We need a machine for glazing contractors who run their own kit and pay for their own repairs: a walk-behind, battery-powered vacuum lifter that picks up a pane, carries it across site and holds it in the opening. Rated load is 400 kg with the pane close in and 200 kg at full reach, with at least half a metre between the two. The middle of an upright pane must get to 2.5 m at 400 kg and to 2.9 m at 200 kg. Panes are up to 3 by 2 m. They come upright in racks or flat on trestles up to 1 m high, and some go in landscape, some portrait, some into a wall alongside the machine. For the last bit the operator must be able to nudge the pane 80 mm sideways.

Empty, it has to ride in a goods lift 3.1 m deep and 1.7 m wide with a 2 m door, and weigh no more than 1,400 kg. It should do 3.5 km/h on the flat, climb short 5 % ramps with a full pane, and set thirty panes on one charge from a 230 V socket. It lives outdoors in rain and grit. Suction must hold twice the rated load (EN 13155). One failed hose, a flat battery, the stop button or one careless hand must not drop the glass. It brakes itself when the operator lets go of the steering handle (ISO 3691-1).

We'll build about 150 a year and sell in the middle of the market, so cost matters, but not at the price of downtime. Wearing parts should come out on site with hand tools and be things a dealer stocks. We're a steel fabrication shop: plate, tube, welding and ordinary turning. There's no budget for moulds or casting patterns, and two fitters with one overhead hoist put each machine together.

---

**What the glass asks for**

The rated pane weighs 3.92 kN. With the boom level and retracted, its middle hangs 2.31 m ahead of the boom's heel pin: 3.92 x 2.31 = 9.1 kN m. With the boom, wrist and frame, and an allowance, I design the lift for 15.1 kN m and the tilt for 2.5 kN m. The other cases are 200 kg at full reach, a pane turned sideways, and a ramp.

**1. Balance by weight behind, not legs in front**

Legs under the pane would be light, but they would stop it from reaching a wall or the floor. So the machine stands on two front wheels and one rear wheel, with ballast behind. The 400 kg pane acts 0.95 m ahead of the axle, 3.7 kN m. Sixteen steel plates, 412 kg in all, act about 1.25 m behind it, 5.0 kN m. Each plate weighs about 26 kg, so two fitters can hang it on its rods.

A three-wheeled machine is weak sideways. Two swing-out stabilizers, turned over for use, put casters 982 mm from the centre line, 2 mm above the floor. I estimate up to 585 kg on one, too near the caster's rated 600: that load must be measured before release, or a stronger caster fitted. A 50 x 50 x 6 tube would then reach about 320 MPa at the drop pin's hole, against a yield of 355. That is too close, so the arm is solid 50 mm square bar, where 3.23 kN m / 16,460 mm³ = 196 MPa, for 7 kg more a side. Its pivot boss leaves room for fillets of only 5 mm, and they would carry 3.30 kN m / (50 mm x 175 mm²) = 377 MPa. So the bar's end is first bevelled 12 mm deep above and below; of that I count 10 mm, and 3.30 kN m / (40 mm x 500 mm²) = 165 MPa. The drop pin's hole is drilled after welding.

**2. A telescopic boom, not an upright mast**

An upright mast for 2.9 m would need stages to pass a 2 m door, and would still need a separate reach. One boom on a short leaning mast does both. It swings from 22 degrees below level to 55 above, and extends 600 mm.

The lift cylinder has a 63 mm bore and its port is relieved at 13 MPa: 13 x 3,117 mm² = 40.5 kN. Its arm is 400 mm at the bottom, 459 level and 332 at the top, so it gives 16.2, 18.6 and 13.4 kN m. The glass needs only 5.9 kN m at the top, because it has swung in.

The S355 tubes are 180 x 120 x 6 outside and 160 x 100 x 6 inside. They nest with 4 mm a side, which takes a 3 mm acetal pad and shims. A roller carries the front. At full reach, 200 kg puts 7.3 kN on four upper pads of 56 x 26, about 1.3 MPa. Glass alone bends the outer tube at the lift lug to about 40 MPa.

**3. Tilting from flat to upright**

The wrist turns through 135 degrees. A cylinder straight on the wrist would work 67 degrees either side of square and keep 38 % of its best arm, with its rod behind the glass. A rocker and two links let the cylinder lie above the boom. By my layout the effective arm runs from 63 to 142 mm. A pull of 43 kN on 63 mm still gives 2.7 kN m.

**4. Turning by hand, locked by pins**

Slew and rotation are set once per pane, so motors would add weight in the worst place. Slew has a 16 mm pin and holes at 0, 45, 65 and 90 degrees. Rotation has eight holes. A loose ring between the discs allows one whole turn, so the vacuum tubes can't wind up. Both joints run on 40 mm journals in graphite-plugged bronze.

**5. The sideways nudge comes from the front axle**

A slide at the wrist would add mass ahead of the wheels, to be paid for in ballast. Instead the 60 mm square axle slides 100 mm in a guide, moved by a 40 mm cylinder. The price is that the chassis swings about its rear wheel: up to 3.8 degrees over the stroke. The operator corrects this with the drive wheel turned crosswise.

**6. Holding the glass when something fails**

Four 300 mm cups seal on a circle of 292 mm. At the alarm level of -60 kPa each holds 0.060 x 66,970 = 4.0 kN, 16.1 kN in all. That is 4.1 times the load flat, and 2.05 times upright at a friction of 0.5. Diagonal cups share a circuit, and each circuit has its own pump, tank and check valve. The valves stay as they were last switched without power. The stop button leaves suction running. Release needs two shrouded buttons, 284 mm apart, pressed together.

**7. One rear wheel drives and steers**

A bought 24 V, 1,200 W unit gives 120 N m, 380 at peak. With 1.62 t on a 5 % ramp and 2.5 % rolling drag it needs 1.19 kN x 0.125 m = 149 N m, so climbs must be short. The stem runs in two tapered roller bearings, with a lip seal at each end of their housing. A switch at the tiller's pivot drops the brake with the tiller up or right down.

**Making 150 a year without patterns**

- Structure: laser-cut S355 plate, sawn hollow section and square bar, MAG welded. Only the tilt links are S690, and nothing is welded to them. Castings would need patterns. Plates keep to stock thicknesses, and most round parts get 0.3 mm of play in their weld holes.
- Pin holes are finished in line after welding, because heat moves them. The steering head is a small weldment of its own, bored and then bolted in, so the chassis never goes on a machine for those seats.
- Ballast: plasma-cut S235, drilled in a jig. Hood and boxes: 1.9 and 3 mm sheet, folded or rolled.
- Pins: 42CrMo4, hardened, ground and chromed. Pads: milled acetal.
- Bought: cylinders, power pack, valves, cups, pumps, wheels, bearings, batteries and controls.

**Hoses, tubes and leads**

Hydraulic hoses loop round the boom's heel to two steel pipes on its left side. Vacuum tubes run on the right, in coils where the boom extends and the frame turns. The drive leads hang in loops behind the tail, to allow 90 degrees of steering each way.

**Assembly and repair**

1. Weld, bore, paint and press in bushes.
2. Fit axle, wheels, steering head, drive and tiller.
3. Hang the ballast, countersunk plates first, and bolt on the stabilizers.
4. Fit the lift cylinder, tanks, pumps, power pack, batteries and boxes.
5. Shim the inner boom, add cylinders, links and wrist, and hoist the boom on by its bar and a sling at the nose, since its weight lies well ahead of the bar.
6. Add yoke, frame, cups, hoses and wiring; test; close the covers.

Most pins are held by an end cap and one socket screw at each end. Pads take up wear by shims of up to 2.5 mm.

**Check against the brief**

- 400 kg close in, 200 kg extended: lift force met. Tilt force met with four cups only, 2.7 against 2.5 kN m; with eight it must be worked out again. Stability to be tested.
- Height: met, 2.8 m at 400 kg and 3.3 m at 200 kg. Reach: met, 600 mm. Upright racks: met, the cups' middle gets down to 0.75 m, and that of a standing 2 m pane is 1 m up.
- Flat panes: partly met. A 3 x 2 m pane is picked up with its long side across the machine, from trestles between about 0.75 and 1.14 m high. Its rear edge lies over the hood, and on lower trestles would meet it. Would the buyer accept that limit?
- Landscape and portrait: met, the frame locks every 45 degrees, and a 3 m pane on end needs its middle only 1.5 m up. Alongside: partly met. A 3 x 2 m pane is carried at 65 degrees; at 90 it lies in the tyre's track, so that hole is only for setting ahead of the tyres or above the hood. With the boom raised both stabilizers must be down, and the one by the wall stands 982 mm out while the pane hangs 344 mm from the slew pin, so the wall must be open at the floor. Is that enough for the buyer's walls?
- Nudge: met over the whole stroke, 100 mm at the axle, with the turn named above. From the middle it is 50 mm each way, so the operator starts from one end.
- Goods lift: met with the four-cup frame, 2.75 m long, 1.48 wide over the cup beam and 1.72 high; the frame for eight must be checked against the lift.
- Mass: met by my sum of the parts, about 1,220 kg; the first machine must be weighed.
- Speed: met, 4.0 km/h. Ramp: torque met for short climbs, above the continuous rating; the rear wheel's grip in the wet is to be tested.
- Thirty panes: to be tested. One minute of pumping each at 2.9 kW takes 1.4 of the 2.9 kWh stored.
- Twice the load: met flat; upright on dry glass there is almost nothing spare, and the friction of 0.5 has to be measured before it counts as met; missed on wet glass: four cups need a friction of 0.49, more than it gives. The eight named below need 2 x 3.92 / 32.2 = 0.24, and wet glass is to be tested with them, also with one circuit shut off, when 0.24 would only just hold the pane.
- One failed hose: met for oil, by a load-holding valve on each cylinder; missed for vacuum, as on wet glass the other two cups let an upright pane slip. On dry glass they hold it at a factor of only 1.0, so it must be set down at once. The frame needs eight such cups, four to a circuit, so that either circuit alone holds 16.1 x 0.5 / 3.92 = 2.05 times the load on dry glass; balance, tilt and frame size must be worked out again. The model below doesn't yet have the eight cups, the stabilizers' switches or the changes to the pads; the cups and the switches hold up its release, as do the caster's load and the costing.
- Stop button, one careless hand: met by the circuit. Flat battery: the valves stay on suction and a buzzer sounds, but how long the vacuum lasts is to be tested.
- Braking on release: met for the brake's torque. The gas spring lifts the tiller, and the brake gives 16 N m x 30 / 0.125 m = 3.8 kN, against 0.8 kN on a 5 % ramp with a full pane. The rear wheel's grip in the wet and the stopping distance are to be tested. Rain and grit: to be tested.
- Dealer parts and hand tools: met for cups and wheel bearings. Missed for the boom's pads, which we make ourselves and which come out only with the inner boom drawn on a hoist. They need a stocked size, and covered openings in the outer boom to come out through, just past the pads' stroke so that none runs over an edge; its strength there has to be worked out. The four at its mouth must be held by screws from outside instead of pegs, and slide out forwards. The axle guide's eight pads are ours too: they need a stocked size, and a way out on site has to be worked out. The bronze bushes are bought, but pressed in, so changing them with hand tools has to be tried. Price: not costed, which must be done before release.

Weak spots: no switch watches the stabilizers. Without them I estimate that the worst raised pose tips at 2 degrees of sideways lean, so with the boom raised the load limiter stops lifting, reaching and travel at 1 degree. That is too little: each stabilizer needs a switch that proves it down, and without both the limiter must keep the boom low. Where that switch sits, and how it tells an arm turned over from one only swung out, has to be worked out. A wrist jammed at full pressure would take curved links of S355 past their yield of 355 MPa: with the cylinder pushing, each carries about 45 kN, and 45 kN / 953 mm² + 45 kN x 82 mm / 9,530 mm³ = 434 MPa. The glass hangs on them, so they are cut from S690 plate, which nearly doubles the yield; the jammed wrist still needs a test.

design.py (build123d, millimetres) builds the pieces and their assembly, and ends with product, the parts list, where each made piece names the folder of its shop programs. Its other words: bodies: what moves as one, the first standing still; joins: how the copies of a body hold; joints: a tree, each at 0 in the pose drawn; stops: copies that meet at the end of a range; loops: pins that close a linkage; couples: gears, screws, belts and cables; followers: pushed along until they touch; rolls: how it runs on the floor; springs: their two ends; cables: drawn only; order: each copy with the way it comes from, and how far; show: about six seconds of the product at work; along: threaded on before the wire is fixed; pushed: stays until it is moved on; carries: the load of its use; yearly: how many are made in a year; spec: the ratings, loads, sizes and flows of such a product; drives: what moves each axis; tools: tool points with their payload. Part 1 of 5:

FILE: design.py
"""Four-cup glazing robot, 400 kg: a walk-behind, counterbalanced vacuum lifter with a hydraulic boom.

x points to the operator's left, y to the rear, z up. Of a pair, copy 1 is the left one.
"""
from collections import namedtuple
from math import asin, atan2, cos, degrees, dist, radians, sin, sqrt, tan

from build123d import *


# ---- Stock plate and threads
T2, T3, T5, T6, T8, T10, T13, T16, T25 = 1.9, 3.04, 4.76, 6.35, 7.94, 9.53, 12.7, 15.88, 25.4
PITCH = {3: 0.5, 4: 0.7, 5: 0.8, 6: 1, 8: 1.25, 10: 1.5, 12: 1.75, 16: 2, 20: 2.5}
CLEAR = {3: 3.4, 4: 4.5, 5: 5.5, 6: 6.6, 8: 9, 10: 11, 12: 13.5}
WASHERS = {6: (6.4, 12, 1.6), 8: (8.4, 16, 1.6), 10: (10.5, 20, 2)}  # ISO 7089
LOCK_WASHER = (6.4, 11, 0.7)  # DIN 6798 A, drawn flat
G14, G14_PITCH = 13.157, 1.337  # G1/4 ports, ISO 228
G38, G38_PITCH = 16.662, 1.337  # G3/8 ports, ISO 228
FINE = 1.5  # pitch of plungers and panel fittings
NIPPLE = 6  # thread of the grease nipples, DIN 71412
PIN, BIG_PIN, PIN_PLAY = 25, 40, 0.1
BUSH, BUSH_LONG, LINK_BUSH_LONG, BIG_BUSH, BIG_BUSH_LONG, BUSH_FLANGE = 30, 25, 15, 46, 40, 3  # seats and lengths of the plain bushes
CAP_D, CAP_T, SMALL_CAP_D, SMALL_CAP_T = 52, 5, 32, 6
FORK = 30  # half the gap of every fork that takes a short pin
SIDE_PLAY = 0.5
LEAD_IN = 0.5
WELD_PLAY = 0.3
SEAT_GRIP, BALL_SEAT_GRIP, BUSH_GRIP, SPRING_PIN_GRIP = 0.025, 0.015, 0.05, 0.08  # interference of tapered roller rings, ball bearing rings, bushes and spring pins
DOWEL, DOWEL_GRIP, DOWEL_HOLE, DOWEL_IN = 12, 0.015, 11.97, 9  # stop pins, ISO 8734 m6, in holes reamed undersize
PAD, PAD_CORNER, PAD_T, PAD_SHIM = (56, 26), 4, 3, 0.76  # wear pads; each shim pack is chosen, from none to 2.5, to leave 0.25 of play
PAD_PEG, PAD_PEG_GRIP, PAD_PEG_X, PAD_PEG_IN = 10, 0.09, 15, 5

# ---- Chassis
FLOOR_Z, BODY_HALF, BODY_FRONT, BODY_FOOT, LEAN = 140, 330, 225, 940, 14
DECK = FLOOR_Z + T10
INSIDE_HALF = BODY_HALF - T8
FRONT_WALL_TOP, REAR_WALL_HIGH = 440, 606
WALL_SLOT, WALL_SLOT_X, WALL_SLOT_HIGH = (176, 76), 172, 545  # hose and cable ways
FRONT_SLOT, FRONT_SLOT_Z = (110, 46), 402  # way for the side shift hoses
FLANGE_DEEP, FLANGE_END = 100, 40
RIB_TOP, RIB_SNIPE = 240, 10  # behind each stabilizer
LEAD_GLAND_D, LEAD_GLAND_AT = 16, (-291, 520)  # holds the mains lead in the rear wall
NOSE_HALF, NOSE_FRONT, BUMPER_TOP, RAIL_LOW, RAIL_HIGH = 188, -107, 250, 262, 300
TOW_SLOT, TOW_SLOT_Z = (104, 44), 204
UNIT_BOLTS = [(791, 497), (873, 497)]  # power pack on the left wall, charger on the right
FOOT, FOOT_PLATE_FRONT, DRIVER_HOLE = (840, 250), 740, 32  # lift cylinder's lower pin, and the way to it through the rails
MAST_HALF, MAST_DEEP, MAST_HIGH, MAST_PLATE_FROM = 50, 200, 1205, 610
MAST_GAP = MAST_HALF - T10
HEEL, MAST_BOSS_D = (1350, 1320), 70
TAIL_END, TAIL_TOP, TAIL_LOW, SPINE_LOW = 1545, 607, 408, 400
TAIL_COVER_HALF, TAIL_COVER_FRONT, TAIL_COVER_Z, TAIL_SCREW_Y = 115, 1275, TAIL_TOP + 2, (1300, 1420)
BALLAST_PLATES, BALLAST_LOW, BALLAST_END, BALLAST_ROD_D, BALLAST_HOLE, BALLAST_ROD_SHORT = 8, 215, 1527, 30, 31.5, 8
BALLAST_RODS = [(1181, 505), (1480, 505)]
BALLAST_GAP, BALLAST_RELIEF, BALLAST_SINK = 2, 10, 45  # to the rear wall; the first plate leaves room for the fillets of mast and rods
BALLAST_HALF = MAST_HALF + BALLAST_PLATES * T25

# ---- Covers
HOOD_R, HOOD_Y, HOOD_CREST, HOOD_FRONT, HOOD_REAR = 1478, 1105, 803, 223, 1102  # on the inside of the sheet
HOOD_BEVEL, HOOD_DROP, WALL_DROP, HOOD_SCREW_DROP = 50, 88, 58, 76
HOOD_HALF = BODY_HALF - HOOD_BEVEL
HOOD_SCREW_Y = (280, 1062)
HOOD_SLOT_Y, HOOD_SLOT_W = 848, 130
COVER_LINE = [(NOSE_FRONT - T2, 221), (NOSE_FRONT - T2, 354), (56, 466), (HOOD_FRONT - T2 - 0.5, 466)]
COVER_LOW, COVER_NOTCH, COVER_NOTCH_TOP = 239, (-78, 48), 336
COVER_SCREW_X, COVER_SCREW_Z, COVER_SIDE_SCREW = 150, 230, (170, 256)
BOX_LONG, BOX_DEEP, BOX_LOW, BOX_TOP, BOX_LIP, BOX_BEND = 290, 208, 815, 1127, 20, 3
BOX_Y = 1108
BOX_REAR = BOX_Y + BOX_LONG
BOX_BOLTS = [(1200, 860), (1290, 860), (1220, 1080), (1330, 1080)]
LID_SCREW_Z, LID_SCREW_IN = (832, 971, 1110), 11
BOX_OPENING, BOX_OPENING_OFF, OPENING_R = (132, 246), 18, 18

# ---- Front axle and side shift
AXLE_Y, TYRE_R, TYRE_W, TYRE_RIB_R, RIM_R, TRACK, TREADS = -15, 205, 94, 172, 118, 770, 28
SHIFT_NOW, SHIFT_STROKE = -30, 100
AXLE_SQ, AXLE_WALL, AXLE_HALF = 60, 6, 318
AXLE_END_SQ, AXLE_VENT, STUB_SPIGOT, STUB_COLLAR, STUB_LAND = 52, 4, 32, 42, 6
GUIDE_SQ, GUIDE_WALL, AXLE_PAD_X = 80, 6, 146
SHIFT_Z, SHIFT_EYE_X, SHIFT_BASE_X = 303, 197, -133
WHEEL_BEARING, WHEEL_BEARING_X = (30, 55, 13), (-42, 34)  # 6006, from the tyre's middle
STUB_NUT = 20

# ---- Stabilizers: the arm is refitted upside down for use, and its caster then stands 2 above the floor
STAB_PIVOT, STAB_Z, STAB_SQ, STAB_LONG = (382, 387), 190, 50, 642
STAB_GAP, STAB_EAR_R, STAB_INDEX_R, STAB_INDEX = 61, 52, 38, (0, 45, 90, 135, 180)
PIVOT_HOLE, PIVOT_SHOULDER, DROP_HOLE = 13, 80, 10.5
CLEVIS_LONG, CLEVIS_HIGH, CLEVIS_BOLTS, CLEVIS_SINK = 166, 98, (136, 60), 22.4
CASTER_Y, CASTER_PLATE, CASTER_BOLTS, CASTER_R, CASTER_HIGH, CASTER_TRAIL, CASTER_TURN = 600, (100, 90), (78, 66), 52, 155, 28, 32
CASTER_T, CASTER_GAP = 6, 44

# ---- Steering, drive wheel and tiller
STEER_Y, STEER_RANGE = 1490, 90
LOWER_BEARING, UPPER_BEARING = (55, 90, 23, 17.5), (40, 68, 19, 14.5)  # 32011 X and 32008 X: bore, outside, widths of cone and cup, ISO 355
LOWER_SEAL, UPPER_SEAL, SEAL_GAP, SEAL_GRIP = (65, 90, 10), (50, 68, 8), 2, 0.2  # DIN 3760 AS, in the cups' own bores
HOUSING_LOW, HOUSING_TOP, HOUSING_D, HOUSING_FOOT_D, HOUSING_FOOT_TOP = 350, 620, 78, 110, SPINE_LOW - 1.5
HOUSING_BORE, CAGE_ROOM_D, CAGE_ROOM = 61, 82, 5  # abutments of the upper and the lower cup, and room for the lower cage
HOUSING_SQ, HOUSING_BOLTS, HOUSING_PLAY, NIPPLE_Z, NIPPLE_WAY = 164, 132, 0.5, 432, 22
STEM_FOOT_D, STEM_FILLET, STEM_WAIST_D, STEM_TOP_D, STEM_THREAD, STEM_THREAD_LONG, STEM_NUT = LOWER_SEAL[0], 1.5, 50, 35, 39, 19, (58, 14)
DRIVE_R, DRIVE_W, DRIVE_TOP, DRIVE_BOLTS, MOTOR_UP, MOTOR_END = 125, 80, 326, 116, 28, 121
STEER_PLATE, STEER_PEG_D, STEER_PEG_R, STEER_PEG_LONG, STEER_STOP_W = 186, 20, 72, 46, 18
CLIP_AT, CLIP_D = (12, 520), 21  # holds the motor's and the brake's leads on the tail
BRAKE_LOOP_Y = STEER_Y + 215  # the brake's lead hangs in a loop that lets it round the steering plate at full lock
HUB_D, HUB_LOW, HUB_TOP, CROSS_PIN_D, CROSS_PIN_Z, TILLER_BASE_Z = 60, 638, 690, 10, 674, 646
TILLER_PIVOT, TILLER_SQ, TILLER_WALL, TILLER_FOLD, TILLER_TOP = (1570, 715), 50, 3, 55, 1396
TILLER_BOSS_D, TILLER_TAIL, STOP_BAR_D = 36, 30, 16
GAS_FOOT, GAS_UP, SHOULDER = (1632, 675), 230, (10, 20)
SENSOR_D, SENSOR_PITCH, SENSOR_LONG, SENSOR_GAP = 12, 1, 30, 2  # inductive switches
SENSOR_R, SENSOR_FOLD = 85, TILLER_FOLD / 2  # the tiller switch sees the arm from 11 to 44 degrees of fold, and lies 8 clear of it at both stops
HEAD_BOLTS, CABLE_HOLE, CABLE_HOLE_UP = (76, 36), 18, 130

# ---- Boom, as if level, from the heel pin
BOOM_DIP, LIFT_RANGE, REACH = 10, (-12, 65), 600
BOOM_W, BOOM_H, BOOM_WALL, BOOM_Z, BOOM_MOUTH, BOOM_END, BOOM_MITRE = 120, 180, 6, 210, -1183, 148, 18
BOOM_HALF, BOOM_TOP = BOOM_W / 2, BOOM_Z + BOOM_H / 2
LUG_OUT = BOOM_HALF + T16
INNER_W, INNER_H, INNER_FRONT, INNER_END = 100, 160, -1388, -90
INNER_PAD_Y, INNER_PAD_X, SIDE_PAD_UP, MOUTH_PAD_UP = (-128, -188), 25, 26, 55  # two rows of pads on top, one on every other face
LIFT_EYE, HOIST_BAR, HOIST_BAR_D = (-460, -15), (-453, 345), 28
STRAP_Y, STRAP_W, STRAP_LOW, ROLLER_D = -1212, 76, 83, 48
ROLLER = (STRAP_Y, BOOM_Z - INNER_H / 2 - ROLLER_D / 2)
REACH_BASE, REACH_EYE = (-144, 50), (-1240, 50)
TILT_BASE, ROCKER_PIN, ROCKER_TOP, NOSE_TIP = (-814, 379), (-1469, 109), (-1414, 399), (-1718, 78)
TILT_RANGE, LINK_W, LINK_BOW, PIVOT_BOSS_D = (-115, 20), 60, 82, 50
TUBE_D, PIPE_D, PIPE_WALL, PIPE_Z, PIPE_FROM, PIPE_TO = 6, 10, 1.5, (220, 192), -1245, -100
CLAMP_Y, CLAMP_SCREW_Z, CLAMP_T = (STRAP_Y, -135), (206, 170), 28
SENSOR_Z, ANGLE_SENSOR_Y, REACH_SWITCH_Y = 264, -20, INNER_END - 100  # on the right wall; the switch sees the inner boom for the first 100 of its reach

# ---- Wrist and cup frame, from the middle of the nose's tip
PANE_LEAN, LINK_PIN = 4, (-39, 90)
WRIST_PIVOT = (-18, -28)
SLEW_Y, SLEW_INDEX_R, SLEW_INDEX, SLEW_RANGE = -236, 72, (-90, -65, -45, 0, 45, 65, 90), 91  # the stops lie just past the last holes
SLEW_LOCK_D, SLEW_LOCK_PITCH, SLEW_LOCK_IN, SLEW_LOCK_HIGH, SLEW_LOCK_PIN, SLEW_LOCK_HOLE = 24, 2, 19, 40, 16, 16.27
WEB_Y, TONGUE_Z, SLEW_BOSS_D, SLEW_BOSS_HALF, JAW_Y = -100, 20, 64, 33, -180
SLEW_STOP_R, SLEW_PEG_D, SLEW_PEG_LONG, SLEW_PEG_OUT, SLEW_EAR_END = 64, 25, 38, 6, 46
YOKE_Z = SLEW_BOSS_HALF + BUSH_FLANGE + SIDE_PLAY
DISC_D, DISC_GAP, DISC_HOLES, DISC_PCD, INDEX_HOLE = 255, 8, 8, 215, 12.5
RING_R, RING_SLOT_R, RING_FINGER_R, RING_FINGER_W, RING_DOWEL_LONG, ROTATION_RANGE = 68, 52, 84, 20, 16, 180  # stop ring between the discs
BEAM_SQ, BEAM_WALL, BEAM_HALF, BEAM_Y, BEAM_HOLE = 60, 4, 742, -422, 14
BEAM_BACK = BEAM_Y + BEAM_SQ / 2
FIXED_DISC_Y = BEAM_BACK + T16 + DISC_GAP
FRAME_HUB_D, FRAME_HUB_FRONT, FRAME_HUB_SEAT, HUB_FLOAT = 76, -457, -432, 0.3
SPINDLE_OUT = 14  # behind the fixed disc: the land for an 11 mm fillet all round
CAP_PIN_D, CAP_PIN_LONG, CAP_PIN_IN, CAP_PIN_R = 5, 12, 7, 13  # keeps the spindle cap from turning with the frame
SLEEVE_SQ, SLEEVE_WALL, SLEEVE_LONG = 70, 4.5, 100
UPRIGHT_X, UPRIGHT_SQ, UPRIGHT_WALL, UPRIGHT_HALF, UPRIGHT_HOLES = 560, 50, 3, 528, (228, 328)
UPRIGHT_Y = BEAM_Y - (SLEEVE_SQ + UPRIGHT_SQ) / 2
BEAM_INDEX, BEAM_STOP_X, BEAM_STOP_D, END_KNOB_X, TEE_X, TIE_X = (410, 485, 560, 635), 345, 12, 716, 180, (240, -214, -306)
CUP_D, CUP_Z, CUP_BACK, CUP_T, CUP_PORT, CUP_GIVE = 300, 435, -544, 36, 68, 10
STEM_D, STEM_PLAY, CUP_THREAD, CUP_BUSH_D, CUP_BUSH_LONG, CUP_COLLAR = 20, 0.2, 16, 30, 56, 5
SPRING_D, SPRING_WIRE, SPRING_FREE = 29.5, 2.5, 36
PLUNGER_D, PLUNGER_IN, PLUNGER_HIGH, PLUNGER_PIN, PLUNGER_STROKE, PLUNGER_BOSS_D, PLUNGER_BOSS_H, KNOB_BOSS_H = 20, 18, 22, 12, 14, 32, 14, 10

# ---- Under the hood and in the boxes
BATTERY, BATTERY_Y, BATTERY_BAR_W = (172, 408, 225), 450, 70
BATTERY_FUSES, EARTH_Y = [(120, 18), (120, -18)], 800
TANK_D, TANK_WALL, TANK_X, TANK_Z, TANK_Y, TANK_PORT_X, TANK_FOOT = 100, 3, 255, 296, (350, 590), 25, 50
PUMP_X, PUMP_Y, PUMP_BOLTS = 115, 745, 132
VALVE_X, VALVE_Z, VALVE_BOLTS, POST_D = (125, 190), (950, 1100), [(1162, 985), (1312, 1040)], 20
LEVER_X, LEVER_Y, LEVER_Z, LEVER_THROW = 165, (1180, 1218, 1256, 1294), 1088, 10
PANEL_POST, PANEL_BOLTS = 15, [(1141, 842), (1365, 842), (1141, 1095), (1365, 1095)]
PANEL_X = -(MAST_HALF + T3 + PANEL_POST + T5)
CONTROLLER, CONTROLLER_BOLTS = (1207, 905), (138, 70)
CONTACTOR, FUSE, TWO_HAND, PART_BOLTS = (1315, 1035), (1205, 985), (1176, 1055), 76
TWO_HAND_SIZE, ANGLE_SENSOR_SIZE = (58, 45, 90), (58, 36, 22)
LIMITER, LIMITER_SIZE, LIMITER_BOLTS = (1240, 910), (96, 70, 36), 116
BOARD, BOARD_SIZE, BOARD_BOLTS, BOARD_T, BOARD_UP = (1332, 925), (90, 120), (80, 110), 1.6, 6
# The board's screw terminals: the place along the edge, and the upper (1) or lower (-1) edge
TERMINALS = {"Supply": (-27, 1), "Suction switch": (-15, 1), "Suction button": (-5, 1), "Reset": (5, 1), "Gauges": (15, 1), "Alarm": (25, 1),
             "Pump A": (-28, -1), "Tank switch A": (-18, -1), "Suction coils": (-7.75, -1), "Overload": (6, -1), "Tank switch B": (16, -1), "Pump B": (26, -1)}
ISOLATOR, CHARGE_METER, PANEL_THREAD = (-140, 1232), (-215, 1255), 22
# The two release buttons are shrouded and lie over 260 apart, ISO 13851
CONTROLS = {"Vacuum gauge": [(-160, 1085), (-222, 1085)], "Release button": [(-100, 1095), (-222, 838)], "Suction button": [(-150, 1002)], "Alarm": [(-220, 1002)],
            "Key switch": [(-220, 955)], "Suction switch": [(-150, 870)]}
TUBE_CLIPS, TUBE_CLIP_D = [(-84, 850), (-84, 1030)], 2 * TUBE_D
CONTROL_HOLES = [spot for spots in CONTROLS.values() for spot in spots]
CUT_OFF_Z, CUT_OFF_D, SUPPLY_PORT_Y, MAINS_PLUG_R = (1012, 972), 20, 1146, 18.5
# The cut-off valves, and the way their plugs point: raising, reaching out and tilting up; lowering and tilting down
CUT_OFFS = [*[(y, CUT_OFF_Z[0], 1) for y in LEVER_Y[1:]], *[(y, CUT_OFF_Z[1], -1) for y in LEVER_Y[1::2]]]
MAINS_PLUG = (-176, 1170, BOX_TOP + MAINS_PLUG_R)
FLOW_KNOB, HOSE_EYE, EYE_OUT = (235, 920), (238, 1115), 42

# ---- Cylinders: bore, outside, rod, closed length, stroke, pin, widths of base and rod eye, pin to barrel, pin to gland, eye's neck
Ram = namedtuple("Ram", "bore outside rod closed stroke pin base_eye rod_eye foot head neck")
LIFT_RAM = Ram(63, 76, 35, 887, 572, BIG_PIN, 2 * (FORK - SIDE_PLAY), 50, 60, 92, 86)
REACH_RAM = Ram(50, 60, 30, REACH_BASE[0] - REACH_EYE[0], REACH, PIN, BOOM_W - 2 * SIDE_PLAY, INNER_W - 2 * SIDE_PLAY, 40, 75, 45)
TILT_RAM = Ram(63, 73, 30, 559, 276, PIN, INNER_W - 2 * SIDE_PLAY, 26, 40, 68, 62)
SHIFT_RAM = Ram(40, 50, 22, SHIFT_EYE_X - SHIFT_BASE_X + (-SHIFT_STROKE / 2 - SHIFT_NOW), SHIFT_STROKE, PIN, 2 * (FORK - SIDE_PLAY), 32, 36, 50, 40)
PISTON, GLAND, BANJO_UP, BANJO_OUT, HOSE_END_LONG, HOSE_D = 40, 40, 10, 62, 62, 13
SENSE_PORTS = [Vector(s * 52, 0, 68) for s in (-1, 1)]  # in the lift cylinder's base, inside its holding valve: piston side and rod side
# Ports, in the cylinder's own frame: distance from the base pin, the way they face, height of the boss, the way their hose leaves
PORTS = {LIFT_RAM: [(95, (0, -1, 0), 30, (1, 0, 1)), (742, (0, -1, 0), 16, (0, 0, -1))], REACH_RAM: [(75, (1, 0, 0), 40, (0, 1, 0)), (895, (1, 0, 0), 16, (0, -0.3, -1))],
         TILT_RAM: [(75, (0, 1, 0), 26, (1, 0, 0.5)), (385, (0, 1, 0), 26, (1, 0, -0.6))], SHIFT_RAM: [(62, (0, 1, 0), 16, (1, 0, 0)), (205, (0, 1, 0), 16, (1, 0, 0))]}

# ---- Frames of the links
MAST = Pos(0, BODY_FOOT, FLOOR_Z) * Rot(-LEAN, 0, 0)
AXLE = Pos(SHIFT_NOW, AXLE_Y, TYRE_R)
BOOM = Pos(0, *HEEL) * Rot(BOOM_DIP, 0, 0)
WRIST = BOOM * Pos(0, *NOSE_TIP) * Rot(-BOOM_DIP - PANE_LEAN, 0, 0)
STEER = Pos(0, STEER_Y, 0)
TILLER = Pos(0, *TILLER_PIVOT) * Rot(-LEAN, 0, 0)
WORLD = Location()
X, Y, Z = Vector(1, 0, 0), Vector(0, 1, 0), Vector(0, 0, 1)
SIDES = (1, -1)


def at(frame, x, y, z):
    return (frame * Pos(x, y, z)).position


def way(frame, x, y, z):
    return (at(frame, x, y, z) - frame.position).normalized()


def side_view(frame, y, z):
    point = at(frame, 0, y, z)
    return point.Y, point.Z


def aim(point, direction):
    return Location(Plane(Vector(point), z_dir=Vector(direction)))


def grid(size, centre=(0, 0)):
    return [(centre[0] + i * size[0] / 2, centre[1] + j * size[1] / 2) for i in SIDES for j in SIDES]


def polar(radius, angle, centre=(0, 0)):
    return centre[0] + radius * cos(radians(angle)), centre[1] + radius * sin(radians(angle))


def leaning(z, depth=0):
    """The point at height z on the plane that lies depth behind the mast's front face."""
    return BODY_FOOT + (z - FLOOR_Z) * tan(radians(LEAN)) + depth / cos(radians(LEAN)), z


def arch(y, drop=0):
    """The point at y on the hood's arch, lowered by drop."""
    return y, HOOD_CREST - HOOD_R + sqrt(HOOD_R ** 2 - (y - HOOD_Y) ** 2) - drop


# ---- Sizes that follow
FLOOR_END = side_view(MAST, -T8, 0)[0]
FOOT_DECK = DECK + T10
HOUSING_SEATS = [sizes[1] - SEAT_GRIP for sizes in (LOWER_BEARING, UPPER_BEARING)]
LOWER_CONE_Z, UPPER_CONE_Z = HOUSING_LOW + LOWER_SEAL[2] + SEAL_GAP, HOUSING_TOP - UPPER_SEAL[2] - SEAL_GAP
STEER_NUT_Z, TAIL_FLOOR_Z = HOUSING_TOP + 1, SPINE_LOW - T13
HOUSING_FLANGE_Z = TAIL_FLOOR_Z - T13
HOUSING_HOLES = grid((HOUSING_BOLTS, HOUSING_BOLTS))
PART_HOLES, LIMITER_HOLES = ([(s * bolts / 2, 0) for s in SIDES] for bolts in (PART_BOLTS, LIMITER_BOLTS))
HOOD_SCREWS = [arch(y, HOOD_SCREW_DROP) for y in HOOD_SCREW_Y]
CLEVIS_HOLES = grid(CLEVIS_BOLTS, (STAB_PIVOT[1], STAB_Z))
TANK_BOLT_Y = (TANK_Y[0] - TANK_FOOT + 12, TANK_Y[1] + TANK_FOOT - 12)
WRIST_PIN, LINK_LOW = (side_view(BOOM.inverse() * WRIST, *p) for p in (WRIST_PIVOT, LINK_PIN))
LINK_LONG, ROCKER_LONG = dist(LINK_LOW, ROCKER_TOP), dist(ROCKER_PIN, ROCKER_TOP)
STOP_BARS = [side_view(TILLER, -(TILLER_SQ + STOP_BAR_D) / 2, 55), side_view(TILLER * Rot(-TILLER_FOLD, 0, 0), (TILLER_SQ + STOP_BAR_D) / 2, 50)]
TILLER_LONG = (TILLER_TOP - TILLER_PIVOT[1]) / cos(radians(LEAN))
HEAD = Pos(at(TILLER, 0, 0, TILLER_LONG))
GAS_TOP = side_view(TILLER, 0, GAS_UP)
GAS_LONG = dist(GAS_FOOT, GAS_TOP)
SENSOR = side_view(TILLER * Rot(-SENSOR_FOLD, 0, 0), 0, SENSOR_R)
RING_SWING = degrees(asin((RING_FINGER_W + DOWEL) / 2 / RING_FINGER_R))
FORK_OUT, NOSE_OUT, YOKE_OUT = FORK + T13, INNER_W / 2 + T13, YOKE_Z + T16
CUP_BUSH_FRONT, CUP_BUSH_REAR = UPRIGHT_Y - CUP_BUSH_LONG / 2, UPRIGHT_Y + CUP_BUSH_LONG / 2
CUP_SPRING = CUP_BUSH_FRONT - CUP_BACK - CUP_COLLAR
# Where the wear pads' shims lie, and the way they face
GUIDE_PADS = [(X * s * AXLE_PAD_X + out * (GUIDE_SQ / 2 - GUIDE_WALL), -out) for s in SIDES for out in (Y, -Y, Z, -Z)]
INNER_PADS = [*[(Vector(s * INNER_PAD_X, y, BOOM_Z + INNER_H / 2), Z) for y in INNER_PAD_Y for s in SIDES],
              *[(Vector(s * INNER_PAD_X, INNER_PAD_Y[0], BOOM_Z - INNER_H / 2), -Z) for s in SIDES],
              *[(Vector(s * INNER_W / 2, INNER_PAD_Y[0], BOOM_Z + t * SIDE_PAD_UP), s * X) for s in SIDES for t in SIDES]]
MOUTH_PADS = [(Vector(s * BOOM_HALF, STRAP_Y, BOOM_Z + t * MOUTH_PAD_UP), -s * X) for s in SIDES for t in SIDES]
BOX_OUT = MAST_HALF + BOX_DEEP
BATTERY_GAP = 2 * (NOSE_HALF - T13 - BATTERY[0]) / 3  # a 3 mm foam strip is squeezed to this
BEAM_FROM, STAB_FROM = 26, 12  # where the coped tube and bar start


# ---- Drawing aids
def outline(*corners):
    """A face through corners, anticlockwise; (u, v, r) is a round of radius r about that point."""
    posts = [(Vector(c[0], c[1]), c[2] if len(c) > 2 else 0) for c in corners]
    runs = []
    for (a, ra), (b, rb) in zip(posts, posts[1:] + posts[:1]):
        heading = (b - a).normalized().rotate(Axis.Z, degrees(asin((ra - rb) / (b - a).length)))
        out = heading.rotate(Axis.Z, -90)
        runs.append((a + out * ra, b + out * rb, heading))
    with BuildSketch() as face:
        with BuildLine():
            for (start, end, heading), following in zip(runs, runs[1:] + runs[:1]):
                Line(start, end)
                if (following[0] - end).length > 1e-6:
                    TangentArc(end, following[0], tangent=heading)
        make_face()
    return face.sketch


def panel(u0, v0, u1, v1, radius=0):
    if radius:
        return outline((u0 + radius, v0 + radius, radius), (u1 - radius, v0 + radius, radius), (u1 - radius, v1 - radius, radius), (u0 + radius, v1 - radius, radius))
    return outline((u0, v0), (u1, v0), (u1, v1), (u0, v1))


def box_section(w, h, wall):
    """Cold-formed hollow section, EN 10219."""
    corner = 2 * wall
    with BuildSketch() as face:
        RectangleRounded(w, h, corner)
        RectangleRounded(w - 2 * wall, h - 2 * wall, corner - wall, mode=Mode.SUBTRACT)
    return face.sketch


def folded(line, thick, radius):
    """The section of a sheet whose outside follows line, clockwise."""
    points = [Vector(*p) for p in line]
    inward = [(b - a).normalized().rotate(Axis.Z, -90) for a, b in zip(points, points[1:])]
    inner = [p + (m + n) * thick / (1 + m.dot(n)) for p, m, n in zip(points, inward[:1] + inward, inward + inward[-1:])]
    with BuildSketch() as face:
        with BuildLine():
            FilletPolyline(*points, radius=radius + thick)
            FilletPolyline(*inner, radius=radius)
            Line(points[0], inner[0])
            Line(points[-1], inner[-1])
        make_face()
    return face.sketch


def holes(d, *centres):
    with Locations(*centres):
        Circle(d / 2, mode=Mode.SUBTRACT)


def rod(d, start, end, mode=Mode.ADD):
    start, end = Vector(start), Vector(end)
    with Locations(aim(start, end - start)):
        Cylinder(d / 2, (end - start).length, align=(Align.CENTER, Align.CENTER, Align.MIN), mode=mode)


def bore(d, start, end):
    rod(d, start, end, Mode.SUBTRACT)


def block(low, high, radius=0, mode=Mode.ADD):
    extrude(Pos(0, 0, low[2]) * panel(low[0], low[1], high[0], high[1], radius), high[2] - low[2], dir=Z, mode=mode)


def hexagon(flats, start, end, mode=Mode.ADD):
    start, end = Vector(start), Vector(end)
    corners = [polar(flats / sqrt(3), 60 * k) for k in range(6)]
    extrude(aim(start, end - start) * outline(*corners), (end - start).length, dir=(end - start).normalized(), mode=mode)


def turn(*profile, place=WORLD, mode=Mode.ADD):
    """Revolves the half section (r, z) about z."""
    revolve(place * (Plane.XZ * outline(*profile)), Axis(place.position, way(place, 0, 0, 1)), mode=mode)


def ring(inside, outside, low, high, edge=LEAD_IN):
    """The half section of a sleeve with broken edges."""
    r0, r1 = inside / 2, outside / 2
    inner = [(r0 + edge, high), (r0, high - edge), (r0, low + edge), (r0 + edge, low)] if inside else [(0, high), (0, low)]
    return [(r1 - edge, low), (r1, low + edge), (r1, high - edge), (r1 - edge, high), *inner]


def tapped(d, mouth, inward, depth):
    """A blind thread with its deeper pilot hole."""
    core, deep = (d - PITCH[d]) / 2, depth + 3 * PITCH[d]
    turn((0, 0), (d / 2, 0), (d / 2, depth), (core, depth), (core, deep), (0, deep + 0.6 * core), place=aim(mouth, inward), mode=Mode.SUBTRACT)


def countersink(d, head, mouth, inward):
    turn((0, 0), (head / 2, 0), (d / 2, (head - d) / 2), (0, (head - d) / 2), place=aim(mouth, inward), mode=Mode.SUBTRACT)


def peg_holes(pads, along, deep):
    for seat, out in pads:
        for s in SIDES:
            mouth = seat + along * s * PAD_PEG_X
            bore(PAD_PEG, mouth, mouth - out * deep)


def cut_off(point, normal):
    """Saws off what lies beyond the plane."""
    split(bisect_by=Plane(Vector(point), z_dir=Vector(normal)), keep=Keep.BOTTOM)


# ---- Chassis: one MAG weldment
def make_floor():
    with BuildPart() as piece:
        with BuildSketch():
            add(panel(-INSIDE_HALF, BODY_FRONT, INSIDE_HALF, FLOOR_END))
            holes(8, *[(s * TANK_X, y) for s in SIDES for y in TANK_BOLT_Y])
            holes(6, *grid((2 * PUMP_X, PUMP_BOLTS), (0, PUMP_Y)))
            holes(20, (0, 720))  # drain
        extrude(amount=T10)
    return piece.part


def make_side_wall():
    corner = leaning(arch(HOOD_REAR, WALL_DROP)[1])
    with BuildPart() as piece:
        with BuildSketch(Plane.YZ):
            with BuildLine():
                Polyline(arch(BODY_FRONT, WALL_DROP), (BODY_FRONT, FLOOR_Z), leaning(FLOOR_Z), corner)
                ThreePointArc(corner, arch(660, WALL_DROP), arch(BODY_FRONT, WALL_DROP))
            make_face()
            holes(6, *HOOD_SCREWS)
            holes(10, *CLEVIS_HOLES)
            holes(CLEAR[10], *UNIT_BOLTS)
        extrude(amount=T8)
    return piece.part


def make_front_wall():
    with BuildPart() as piece:
        with BuildSketch(Plane.XZ):
            add(panel(-INSIDE_HALF, DECK, INSIDE_HALF, FRONT_WALL_TOP))
            with Locations(*[(s * (NOSE_HALF - T13 / 2), DECK) for s in SIDES]):
                Rectangle(T13 + WELD_PLAY, 2 * (RAIL_HIGH - DECK), mode=Mode.SUBTRACT)
            with Locations((0, FRONT_SLOT_Z)):
                RectangleRounded(*FRONT_SLOT, OPENING_R, mode=Mode.SUBTRACT)
        extrude(amount=T8)
    return piece.part


def make_rear_wall():
    with BuildPart() as piece:
        with BuildSketch(Plane.XZ):
            add(panel(-INSIDE_HALF, 0, INSIDE_HALF, REAR_WALL_HIGH))
            with Locations(*[(s * WALL_SLOT_X, WALL_SLOT_HIGH) for s in SIDES]):
                RectangleRounded(*WALL_SLOT, OPENING_R, mode=Mode.SUBTRACT)
            holes(LEAD_GLAND_D, LEAD_GLAND_AT)
        extrude(amount=T8)
    return piece.part


def make_wall_flange():
    """Takes the mast's push and pull on the rear wall across to the side walls."""
    with BuildPart() as piece:
        with BuildSketch():
            add(outline((INSIDE_HALF, 0), (-INSIDE_HALF, 0), (-INSIDE_HALF, -FLANGE_END), (-2 * MAST_HALF, -FLANGE_DEEP), (2 * MAST_HALF, -FLANGE_DEEP), (INSIDE_HALF, -FLANGE_END)))
            holes(14, *[(s * INSIDE_HALF, side_view(MAST.inverse(), *HOOD_SCREWS[1])[0] + T8) for s in SIDES])  # room for the hood screws
        extrude(amount=T13)
    return piece.part


def make_wall_rib():
    """Takes a stabilizer's moment from the side wall into floor and rail."""
    half = (INSIDE_HALF - NOSE_HALF) / 2
    with BuildPart() as piece:
        with BuildSketch(Plane.XZ) as face:
            add(panel(-half, DECK, half, RIB_TOP))
            chamfer(face.vertices().group_by(Axis.Y)[0], RIB_SNIPE)
        extrude(amount=T10 / 2, both=True)
    return piece.part


def make_rail():
    front = NOSE_FRONT + T13
    with BuildPart() as piece:
        with BuildSketch(Plane.YZ):
            add(outline((front, DECK), leaning(DECK, -T8), leaning(RAIL_HIGH, -T8), (150, RAIL_HIGH), (70, RAIL_LOW), (front, RAIL_LOW)))
            with Locations((AXLE_Y, TYRE_R)):
                RectangleRounded(GUIDE_SQ + WELD_PLAY, GUIDE_SQ + WELD_PLAY, 2 * GUIDE_WALL, mode=Mode.SUBTRACT)
            holes(6, COVER_SIDE_SCREW)
            holes(DRIVER_HOLE, FOOT)
        extrude(amount=T13)
        for y in (BATTERY_Y, EARTH_Y):
            tapped(6, (T13 / 2, y, RAIL_HIGH), -Z, 14)
    return piece.part


def make_bumper():
    with BuildPart() as piece:
        with BuildSketch(Plane.XZ):
            add(outline((-NOSE_HALF + 6, DECK + 6, 6), (NOSE_HALF - 6, DECK + 6, 6), (NOSE_HALF, BUMPER_TOP), (-NOSE_HALF, BUMPER_TOP)))
            with Locations((0, TOW_SLOT_Z)):
                RectangleRounded(*TOW_SLOT, 8, mode=Mode.SUBTRACT)
            holes(6, *[(s * COVER_SCREW_X, COVER_SCREW_Z) for s in SIDES])
        extrude(amount=T13)
    return piece.part


def make_axle_guide():
    with BuildPart() as piece:
        extrude(Plane.YZ * box_section(GUIDE_SQ, GUIDE_SQ, GUIDE_WALL), NOSE_HALF, both=True)
        peg_holes(GUIDE_PADS, X, GUIDE_WALL)
        bore(NIPPLE, (0, 0, 0), (0, -GUIDE_SQ, 0))
    return piece.part


def make_anchor_pad():
    with BuildPart() as piece:
        extrude(panel(SHIFT_BASE_X - 36, -FORK_OUT - 8, SHIFT_BASE_X + 70, FORK_OUT + 8, 6), T6)
    return piece.part


def make_shift_anchor():
    top = TYRE_R + GUIDE_SQ / 2 + T6
    with BuildPart() as piece:
        with BuildSketch(Plane.XZ):
            add(outline((SHIFT_BASE_X - 28, top), (SHIFT_BASE_X + 60, top), (SHIFT_BASE_X, SHIFT_Z, 26)))
            holes(PIN, (SHIFT_BASE_X, SHIFT_Z))
        extrude(amount=T13)
    return piece.part


def make_foot_plate():
    """Carries both foot lugs, which are drilled in line on it before it goes into the chassis."""
    with BuildPart() as piece:
        extrude(panel(-FORK - T16 - 12, FOOT_PLATE_FRONT, FORK + T16 + 12, leaning(DECK, -T8)[0]), T10)
    return piece.part


def make_foot_lug():
    with BuildPart() as piece:
        with BuildSketch(Plane.YZ):
            add(outline((FOOT_PLATE_FRONT + 12, FOOT_DECK), leaning(FOOT_DECK, -T8), leaning(FOOT[1] + 44, -T8), (*FOOT, 44)))
            holes(BIG_PIN, FOOT)
        extrude(amount=T16)
    return piece.part


def make_spine():
    """One side of the mast, and of the tail that carries the ballast and the steering."""
    head = MAST_DEEP - side_view(MAST.inverse(), *HEEL)[0]
    with BuildPart() as piece:
        with BuildSketch(Plane.YZ):
            add(outline(leaning(FLOOR_Z), (1070, FLOOR_Z), (1340, SPINE_LOW - 200, -200), (TAIL_END, SPINE_LOW), (TAIL_END, TAIL_TOP),
                        leaning(TAIL_TOP, MAST_DEEP), (*HEEL, head), side_view(MAST, 0, MAST_HIGH)))
            holes(MAST_BOSS_D + WELD_PLAY, HEEL)
            holes(BALLAST_ROD_D + WELD_PLAY, *BALLAST_RODS)
            holes(8, *BOX_BOLTS)
        extrude(amount=T10)
    return piece.part


def make_mast_front():
    with BuildPart() as piece:
        extrude(Plane.XZ * panel(-MAST_GAP, MAST_PLATE_FROM, MAST_GAP, MAST_HIGH), T10)
    return piece.part


def make_mast_back():
    with BuildPart() as piece:
        extrude(Plane.XZ * panel(-MAST_GAP, MAST_PLATE_FROM - 75, MAST_GAP, MAST_HIGH), T10)
    return piece.part


def make_tail_top():
    with BuildPart() as piece:
        with BuildSketch():
            add(panel(-MAST_GAP, leaning(TAIL_TOP, MAST_DEEP)[0] + 2, MAST_GAP, STEER_Y - HOUSING_D / 2 - 3))
            holes(6, *[(0, y) for y in TAIL_SCREW_Y])
        extrude(amount=T10)
    return piece.part


def make_tail_cover():
    with BuildPart() as piece:
        with BuildSketch():
            add(panel(-TAIL_COVER_HALF, TAIL_COVER_FRONT, TAIL_COVER_HALF, BALLAST_END, 4))
            add(panel(-MAST_HALF, STEER_Y, MAST_HALF, TAIL_END, 4))
            holes(HOUSING_D + 4, (0, STEER_Y))
            holes(CLEAR[6], *[(0, y) for y in TAIL_SCREW_Y])
        extrude(amount=T5)
    return piece.part


def make_tail_end():
    with BuildPart() as piece:
        with BuildSketch(Plane.XZ):
            add(panel(-MAST_GAP, SPINE_LOW, MAST_GAP, TAIL_TOP))
            holes(6, CLIP_AT)
            holes(NIPPLE_WAY, (0, NIPPLE_Z))
        extrude(amount=T10)
    return piece.part


def housing_plate(middle, bolt):
    with BuildPart() as piece:
        with BuildSketch():
            RectangleRounded(HOUSING_SQ, HOUSING_SQ, 10)
            holes(middle, (0, 0))
            holes(bolt, *HOUSING_HOLES)
        extrude(amount=T13)
    return piece.part


def make_tail_floor():
    """Welded under the spines; the steering head is bolted to it from below, and its foot is the pilot."""
    return housing_plate(HOUSING_FOOT_D + HOUSING_PLAY, 10)


def bush_boss(through, outside, half, seat, deep):
    """A tube with a seat at each end, where a bush stops on a shoulder; in a welded one the seats are bored after welding."""
    r, out = seat / 2, outside / 2
    end = [(out, half - LEAD_IN), (out - LEAD_IN, half), (r + LEAD_IN, half), (r, half - LEAD_IN), (r, half - deep), (through / 2, half - deep)]
    with BuildPart() as piece:
        turn(*end, *[(x, -z) for x, z in reversed(end)])
    return piece.part


def make_mast_boss():
    return bush_boss(BIG_PIN + 2, MAST_BOSS_D, BOOM_HALF - SIDE_PLAY, BIG_BUSH, BIG_BUSH_LONG)


def make_steering_housing():
    """With its flange and stop it is a weldment of its own, which is bored before it is bolted into the tail. Each bore takes a cup and a seal."""
    out, foot, through, room = HOUSING_D / 2, HOUSING_FOOT_D / 2, HOUSING_BORE / 2, CAGE_ROOM_D / 2
    lower, upper = (seat / 2 for seat in HOUSING_SEATS)
    low, top, lower_cup, upper_cup = HOUSING_LOW, HOUSING_TOP, LOWER_CONE_Z + LOWER_BEARING[2], UPPER_CONE_Z - UPPER_BEARING[2]
    with BuildPart() as piece:
        turn((lower + 1, low), (foot - LEAD_IN, low), (foot, low + LEAD_IN), (foot, HOUSING_FOOT_TOP - 1), (foot - 1, HOUSING_FOOT_TOP), (out, HOUSING_FOOT_TOP),
             (out, top - 1), (out - 1, top), (upper + 1, top), (upper, top - 1), (upper, upper_cup), (through, upper_cup),
             (through, lower_cup + CAGE_ROOM), (room, lower_cup + CAGE_ROOM), (room, lower_cup), (lower, lower_cup), (lower, low + 1))
        bore(NIPPLE, (0, 0, NIPPLE_Z), (HOUSING_D, 0, NIPPLE_Z))
    return piece.part


def make_housing_flange():
    return housing_plate(HOUSING_FOOT_D + WELD_PLAY, CLEAR[10])


def make_steering_stop():
    """Welded under the flange; the peg meets its ends."""
    with BuildPart() as piece:
        with BuildSketch():
            Circle(STEER_PEG_R + STEER_STOP_W / 2)
            Circle(STEER_PEG_R - STEER_STOP_W / 2, mode=Mode.SUBTRACT)
            add(panel(-HOUSING_SQ, -STEER_PEG_D / 2, HOUSING_SQ, HOUSING_SQ), mode=Mode.SUBTRACT)
        extrude(amount=T10)
    return piece.part


def ballast(gap):
    with BuildSketch(Plane.YZ) as face:
        add(outline(leaning(BALLAST_LOW, gap), (1100, BALLAST_LOW), (1310, TAIL_LOW - 195, -195), (BALLAST_END, TAIL_LOW), (BALLAST_END, TAIL_TOP), leaning(TAIL_TOP, gap)))
        holes(BALLAST_HOLE, *BALLAST_RODS)
    return face.sketch


def make_ballast_plate():
    with BuildPart() as piece:
        extrude(ballast(BALLAST_GAP), T25, dir=X)
    return piece.part


def make_inner_ballast_plate():
    """Lies flat on the spine, clear of the fillets; countersunk from both faces, it fits either side."""
    with BuildPart() as piece:
        extrude(ballast(BALLAST_RELIEF), T25, dir=X)
        for spot in BALLAST_RODS:
            countersink(BALLAST_HOLE, BALLAST_SINK, (0, *spot), X)
            countersink(BALLAST_HOLE, BALLAST_SINK, (T25, *spot), -X)
    return piece.part


def make_ballast_rod():
    """Welded into the spine, and so much shorter than its stack that the cap clamps thin plates too."""
    long, r = BALLAST_HALF - BALLAST_ROD_SHORT - MAST_GAP, BALLAST_ROD_D / 2
    with BuildPart() as piece:
        turn((0, 0), (r - 1, 0), (r, 1), (r, long - 4), (r - 2, long), (0, long))
        tapped(10, (0, 0, long), -Z, 36)
    return piece.part


# ---- Hood: rolled top, two rolled bevels, two skirts and a front, welded and ground flush
def make_hood_top():
    centre = (HOOD_Y, HOOD_CREST - HOOD_R)
    front, rear, slot = [degrees(atan2(arch(y)[1] - centre[1], y - centre[0])) for y in (HOOD_FRONT, HOOD_REAR, HOOD_SLOT_Y)]
    with BuildPart() as piece:
        with BuildSketch(Plane.YZ):
            with BuildLine():
                inner = CenterArc(centre, HOOD_R, rear, front - rear)
                outer = CenterArc(centre, HOOD_R + T2, rear, front - rear)
                Line(inner @ 0, outer @ 0)
                Line(inner @ 1, outer @ 1)
            make_face()
        extrude(amount=HOOD_HALF, both=True)
        with BuildSketch(Plane((0, *arch(HOOD_SLOT_Y)), x_dir=X, z_dir=(0, *polar(1, slot)))):
            SlotCenterPoint((0, 150), (0, 0), HOOD_SLOT_W)
        extrude(amount=60, both=True, mode=Mode.SUBTRACT)
    return piece.part

def bevel_face():
    """The inside of the left bevel: a cylinder whose axis runs down the 45 degree slope."""
    slope = Vector(1, 0, -1).normalized()
    points = [Vector(HOOD_HALF, *arch(y, -0.6)) for y in (HOOD_FRONT, (HOOD_FRONT + HOOD_REAR) / 2 - 20, HOOD_REAR)]
    face = Face.extrude(Edge.make_three_point_arc(*[p - slope * (p.dot(slope) + 500) for p in points]), slope * 1000)
    band = Solid.make_box(HOOD_BEVEL, 2000, 2000, Plane((HOOD_HALF, 0, 0)))
    return face.intersect(band).face()


def bevel_foot(share):
    point = bevel_face().edges().sort_by(Axis.X)[-1] @ share
    return point.Y, point.Z - 0.1


def make_hood_bevel_left():
    face = bevel_face()
    with BuildPart() as piece:
        thicken(face, T2 if face.normal_at().Z > 0 else -T2)
    return piece.part


def make_hood_bevel_right():
    with BuildPart() as piece:
        add(make_hood_bevel_left())
        mirror(about=Plane.YZ, mode=Mode.REPLACE)
    return piece.part


def make_hood_skirt():
    top = sorted(bevel_foot(k / 6) for k in range(7))
    low = [arch(y, HOOD_DROP) for y in (HOOD_FRONT, 660, HOOD_REAR)]
    with BuildPart() as piece:
        with BuildSketch(Plane.YZ):
            with BuildLine():
                for k in (0, 2, 4):
                    ThreePointArc(*top[k:k + 3])
                ThreePointArc(*low)
                Line(top[0], low[0])
                Line(top[-1], low[-1])
            make_face()
            holes(CLEAR[6], *HOOD_SCREWS)
        extrude(amount=T2)
    return piece.part


def make_hood_front():
    top, knee, low = (arch(HOOD_FRONT, drop)[1] for drop in (0, HOOD_BEVEL, HOOD_DROP))
    out = BODY_HALF + T2
    with BuildPart() as piece:
        with BuildSketch(Plane.XZ):
            add(outline((-out, low), (out, low), (out, knee), (BODY_HALF, knee), (HOOD_HALF, top), (-HOOD_HALF, top), (-BODY_HALF, knee), (-out, knee)))
            with Locations((0, low)):
                RectangleRounded(130, 20, 6, mode=Mode.SUBTRACT)  # clears the side shift hoses
        extrude(amount=T2)
    return piece.part


def make_nose_cover():
    with BuildPart() as piece:
        extrude(Plane.YZ * folded(COVER_LINE, T2, T2), NOSE_HALF, both=True)
        for s in SIDES:
            bore(CLEAR[6], (s * COVER_SCREW_X, NOSE_FRONT + 1, COVER_SCREW_Z), (s * COVER_SCREW_X, NOSE_FRONT - 5, COVER_SCREW_Z))
    return piece.part


def make_nose_cheek():
    (front, _), knee, brow, rear = COVER_LINE
    with BuildPart() as piece:
        with BuildSketch(Plane.YZ):
            add(outline((front, COVER_LOW), (COVER_NOTCH[0], COVER_LOW), (COVER_NOTCH[0] + 8, COVER_NOTCH_TOP - 8, -8), (COVER_NOTCH[1] - 8, COVER_NOTCH_TOP - 8, -8),
                        (COVER_NOTCH[1], COVER_LOW), (rear[0], COVER_LOW), rear, brow, knee))
            holes(CLEAR[6], COVER_SIDE_SCREW)
        extrude(amount=T2)
    return piece.part


# ---- Mast boxes: a folded channel with a welded floor and top, and a screwed lid
def box_channel(side):
    """Back, front, rear and the lips that take the lid."""
    near, far = side * MAST_HALF, side * BOX_OUT
    line = [(far, BOX_Y + BOX_LIP), (far, BOX_Y), (near, BOX_Y), (near, BOX_REAR), (far, BOX_REAR), (far, BOX_REAR - BOX_LIP)]
    extrude(Pos(0, 0, BOX_LOW + T3) * folded(line[::side], T3, BOX_BEND), BOX_TOP - BOX_LOW - 2 * T3, dir=Z)
    for y, z in BOX_BOLTS:
        bore(CLEAR[8], (near - side, y, z), (near + side * 5, y, z))
    for y, z in lid_screws(BOX_Y):
        bore(CLEAR[5], (far + side, y, z), (far - side * 5, y, z))


def lid_screws(front):
    return [(y, z) for y in (front + LID_SCREW_IN + 2, front + BOX_LONG - LID_SCREW_IN - 2) for z in LID_SCREW_Z]


def make_valve_box():
    with BuildPart() as piece:
        box_channel(1)
        for d, (x, z) in ((PANEL_THREAD + 0.5, FLOW_KNOB), (CLEAR[8], HOSE_EYE)):
            bore(d, (x, BOX_REAR - 5, z), (x, BOX_REAR + 1, z))
    return piece.part


def make_control_box():
    with BuildPart() as piece:
        box_channel(-1)
        for d, spots in ((PANEL_THREAD + 0.5, CONTROL_HOLES), (CLEAR[6], TUBE_CLIPS)):
            for x, z in spots:
                bore(d, (x, BOX_REAR - 5, z), (x, BOX_REAR + 1, z))
    return piece.part


def box_plan():
    return panel(-BOX_DEEP / 2, -BOX_LONG / 2, BOX_DEEP / 2, BOX_LONG / 2, BOX_BEND + T3)


def make_box_floor():
    with BuildPart() as piece:
        with BuildSketch():
            add(box_plan())
            with Locations((BOX_OPENING_OFF, 0)):
                RectangleRounded(*BOX_OPENING, OPENING_R, mode=Mode.SUBTRACT)
        extrude(amount=T3)
    return piece.part


def make_valve_box_top():
    x, y = MAST_HALF + BOX_DEEP / 2, BOX_Y + BOX_LONG / 2
    with BuildPart() as piece:
        with BuildSketch():
            add(box_plan())
            add(panel(LEVER_X - 18 - x, LEVER_Y[0] - 12 - y, BOX_DEEP, LEVER_Y[-1] + 12 - y, 8), mode=Mode.SUBTRACT)
        extrude(amount=T3)
    return piece.part


def make_control_box_top():
    with BuildPart() as piece:
        with BuildSketch():
            add(box_plan())
            holes(PANEL_THREAD + 0.5, *[(x + MAST_HALF + BOX_DEEP / 2, y - BOX_Y - BOX_LONG / 2) for x, y in (ISOLATOR, CHARGE_METER)])
        extrude(amount=T3)
    return piece.part


def make_box_lid():
    with BuildPart() as piece:
        with BuildSketch(Plane.YZ):
            add(panel(2, BOX_LOW, BOX_LONG - 2, BOX_TOP, 4))
            holes(CLEAR[5], *lid_screws(0))
        extrude(amount=T2)
    return piece.part


def make_valve_post():
    long = VALVE_X[0] - MAST_HALF - T3
    with BuildPart() as piece:
        Cylinder(POST_D / 2, long, align=(Align.CENTER, Align.CENTER, Align.MIN))
        tapped(8, (0, 0, long), -Z, 18)
    return piece.part


def make_panel_post():
    with BuildPart() as piece:
        rod(POST_D, (0, 0, 0), (0, 0, PANEL_POST))
        bore(6, (0, 0, 0), (0, 0, PANEL_POST))
    return piece.part


def make_gear_panel():
    with BuildPart() as piece:
        with BuildSketch(Plane.YZ):
            add(panel(PANEL_BOLTS[0][0] - 12, PANEL_BOLTS[0][1] - 12, PANEL_BOLTS[-1][0] + 12, PANEL_BOLTS[-1][1] + 12, 5))
            holes(CLEAR[6], *PANEL_BOLTS)
            holes(4, *grid(CONTROLLER_BOLTS, CONTROLLER), *[(y + s * PART_BOLTS / 2, z) for y, z in (CONTACTOR, FUSE) for s in SIDES],
                  *[(TWO_HAND[0], TWO_HAND[1] + z) for z, _ in PART_HOLES])
            holes(3, *grid(BOARD_BOLTS, BOARD))
        extrude(amount=T5)
    return piece.part


def make_relay_board():
    with BuildPart() as piece:
        with BuildSketch():
            RectangleRounded(*BOARD_SIZE, 2)
            holes(3.2, *grid(BOARD_BOLTS))
        extrude(amount=BOARD_T)
    return piece.part


def make_battery_bar():
    with BuildPart() as piece:
        with BuildSketch():
            RectangleRounded(2 * NOSE_HALF + 16, BATTERY_BAR_W, 6)
            holes(CLEAR[6], *[(s * (NOSE_HALF - T13 / 2), 0) for s in SIDES])
            holes(4, *[(x + s * PART_BOLTS / 2, y) for x, y in BATTERY_FUSES for s in SIDES])
        extrude(amount=T6)
    return piece.part


def make_battery_stop():
    with BuildPart() as piece:
        extrude(Plane.XZ * panel(-BATTERY[0] + 10, 0, BATTERY[0] - 10, 40), T6 / 2, both=True)
    return piece.part


def make_tank_shell():
    with BuildPart() as piece:
        with BuildSketch():
            Circle(TANK_D / 2)
            Circle(TANK_D / 2 - TANK_WALL, mode=Mode.SUBTRACT)
        extrude(amount=TANK_Y[1] - TANK_Y[0])
    return piece.part


def make_tank_end():
    up = TANK_Z - DECK
    with BuildPart() as piece:
        extrude(Plane.YZ * folded([(TANK_FOOT, 0), (0, 0), (0, up + TANK_D / 2 + 6)], T6, 8), TANK_D / 2 + 6, both=True)
        bore(CLEAR[8], (0, TANK_BOLT_Y[1] - TANK_Y[1], -1), (0, TANK_BOLT_Y[1] - TANK_Y[1], T6 + 1))
        for s in SIDES:
            bore(G14, (s * TANK_PORT_X, -1, up), (s * TANK_PORT_X, T6 + 1, up))
    return piece.part


# ---- Front axle
def make_axle_beam():
    with BuildPart() as piece:
        extrude(Plane.YZ * box_section(AXLE_SQ, AXLE_SQ, AXLE_WALL), AXLE_HALF, both=True)
        bore(AXLE_VENT, (0, 0, 0), (0, 0, -AXLE_SQ))  # vent and drain
    return piece.part


def make_axle_end():
    """Shuts the beam, inside its outline, so that the fillet all round still passes the guide."""
    with BuildPart() as piece:
        with BuildSketch():
            RectangleRounded(AXLE_END_SQ, AXLE_END_SQ, 2 * AXLE_WALL - (AXLE_SQ - AXLE_END_SQ) / 2)
            holes(STUB_SPIGOT + WELD_PLAY, (0, 0))
        extrude(amount=T10)
    return piece.part
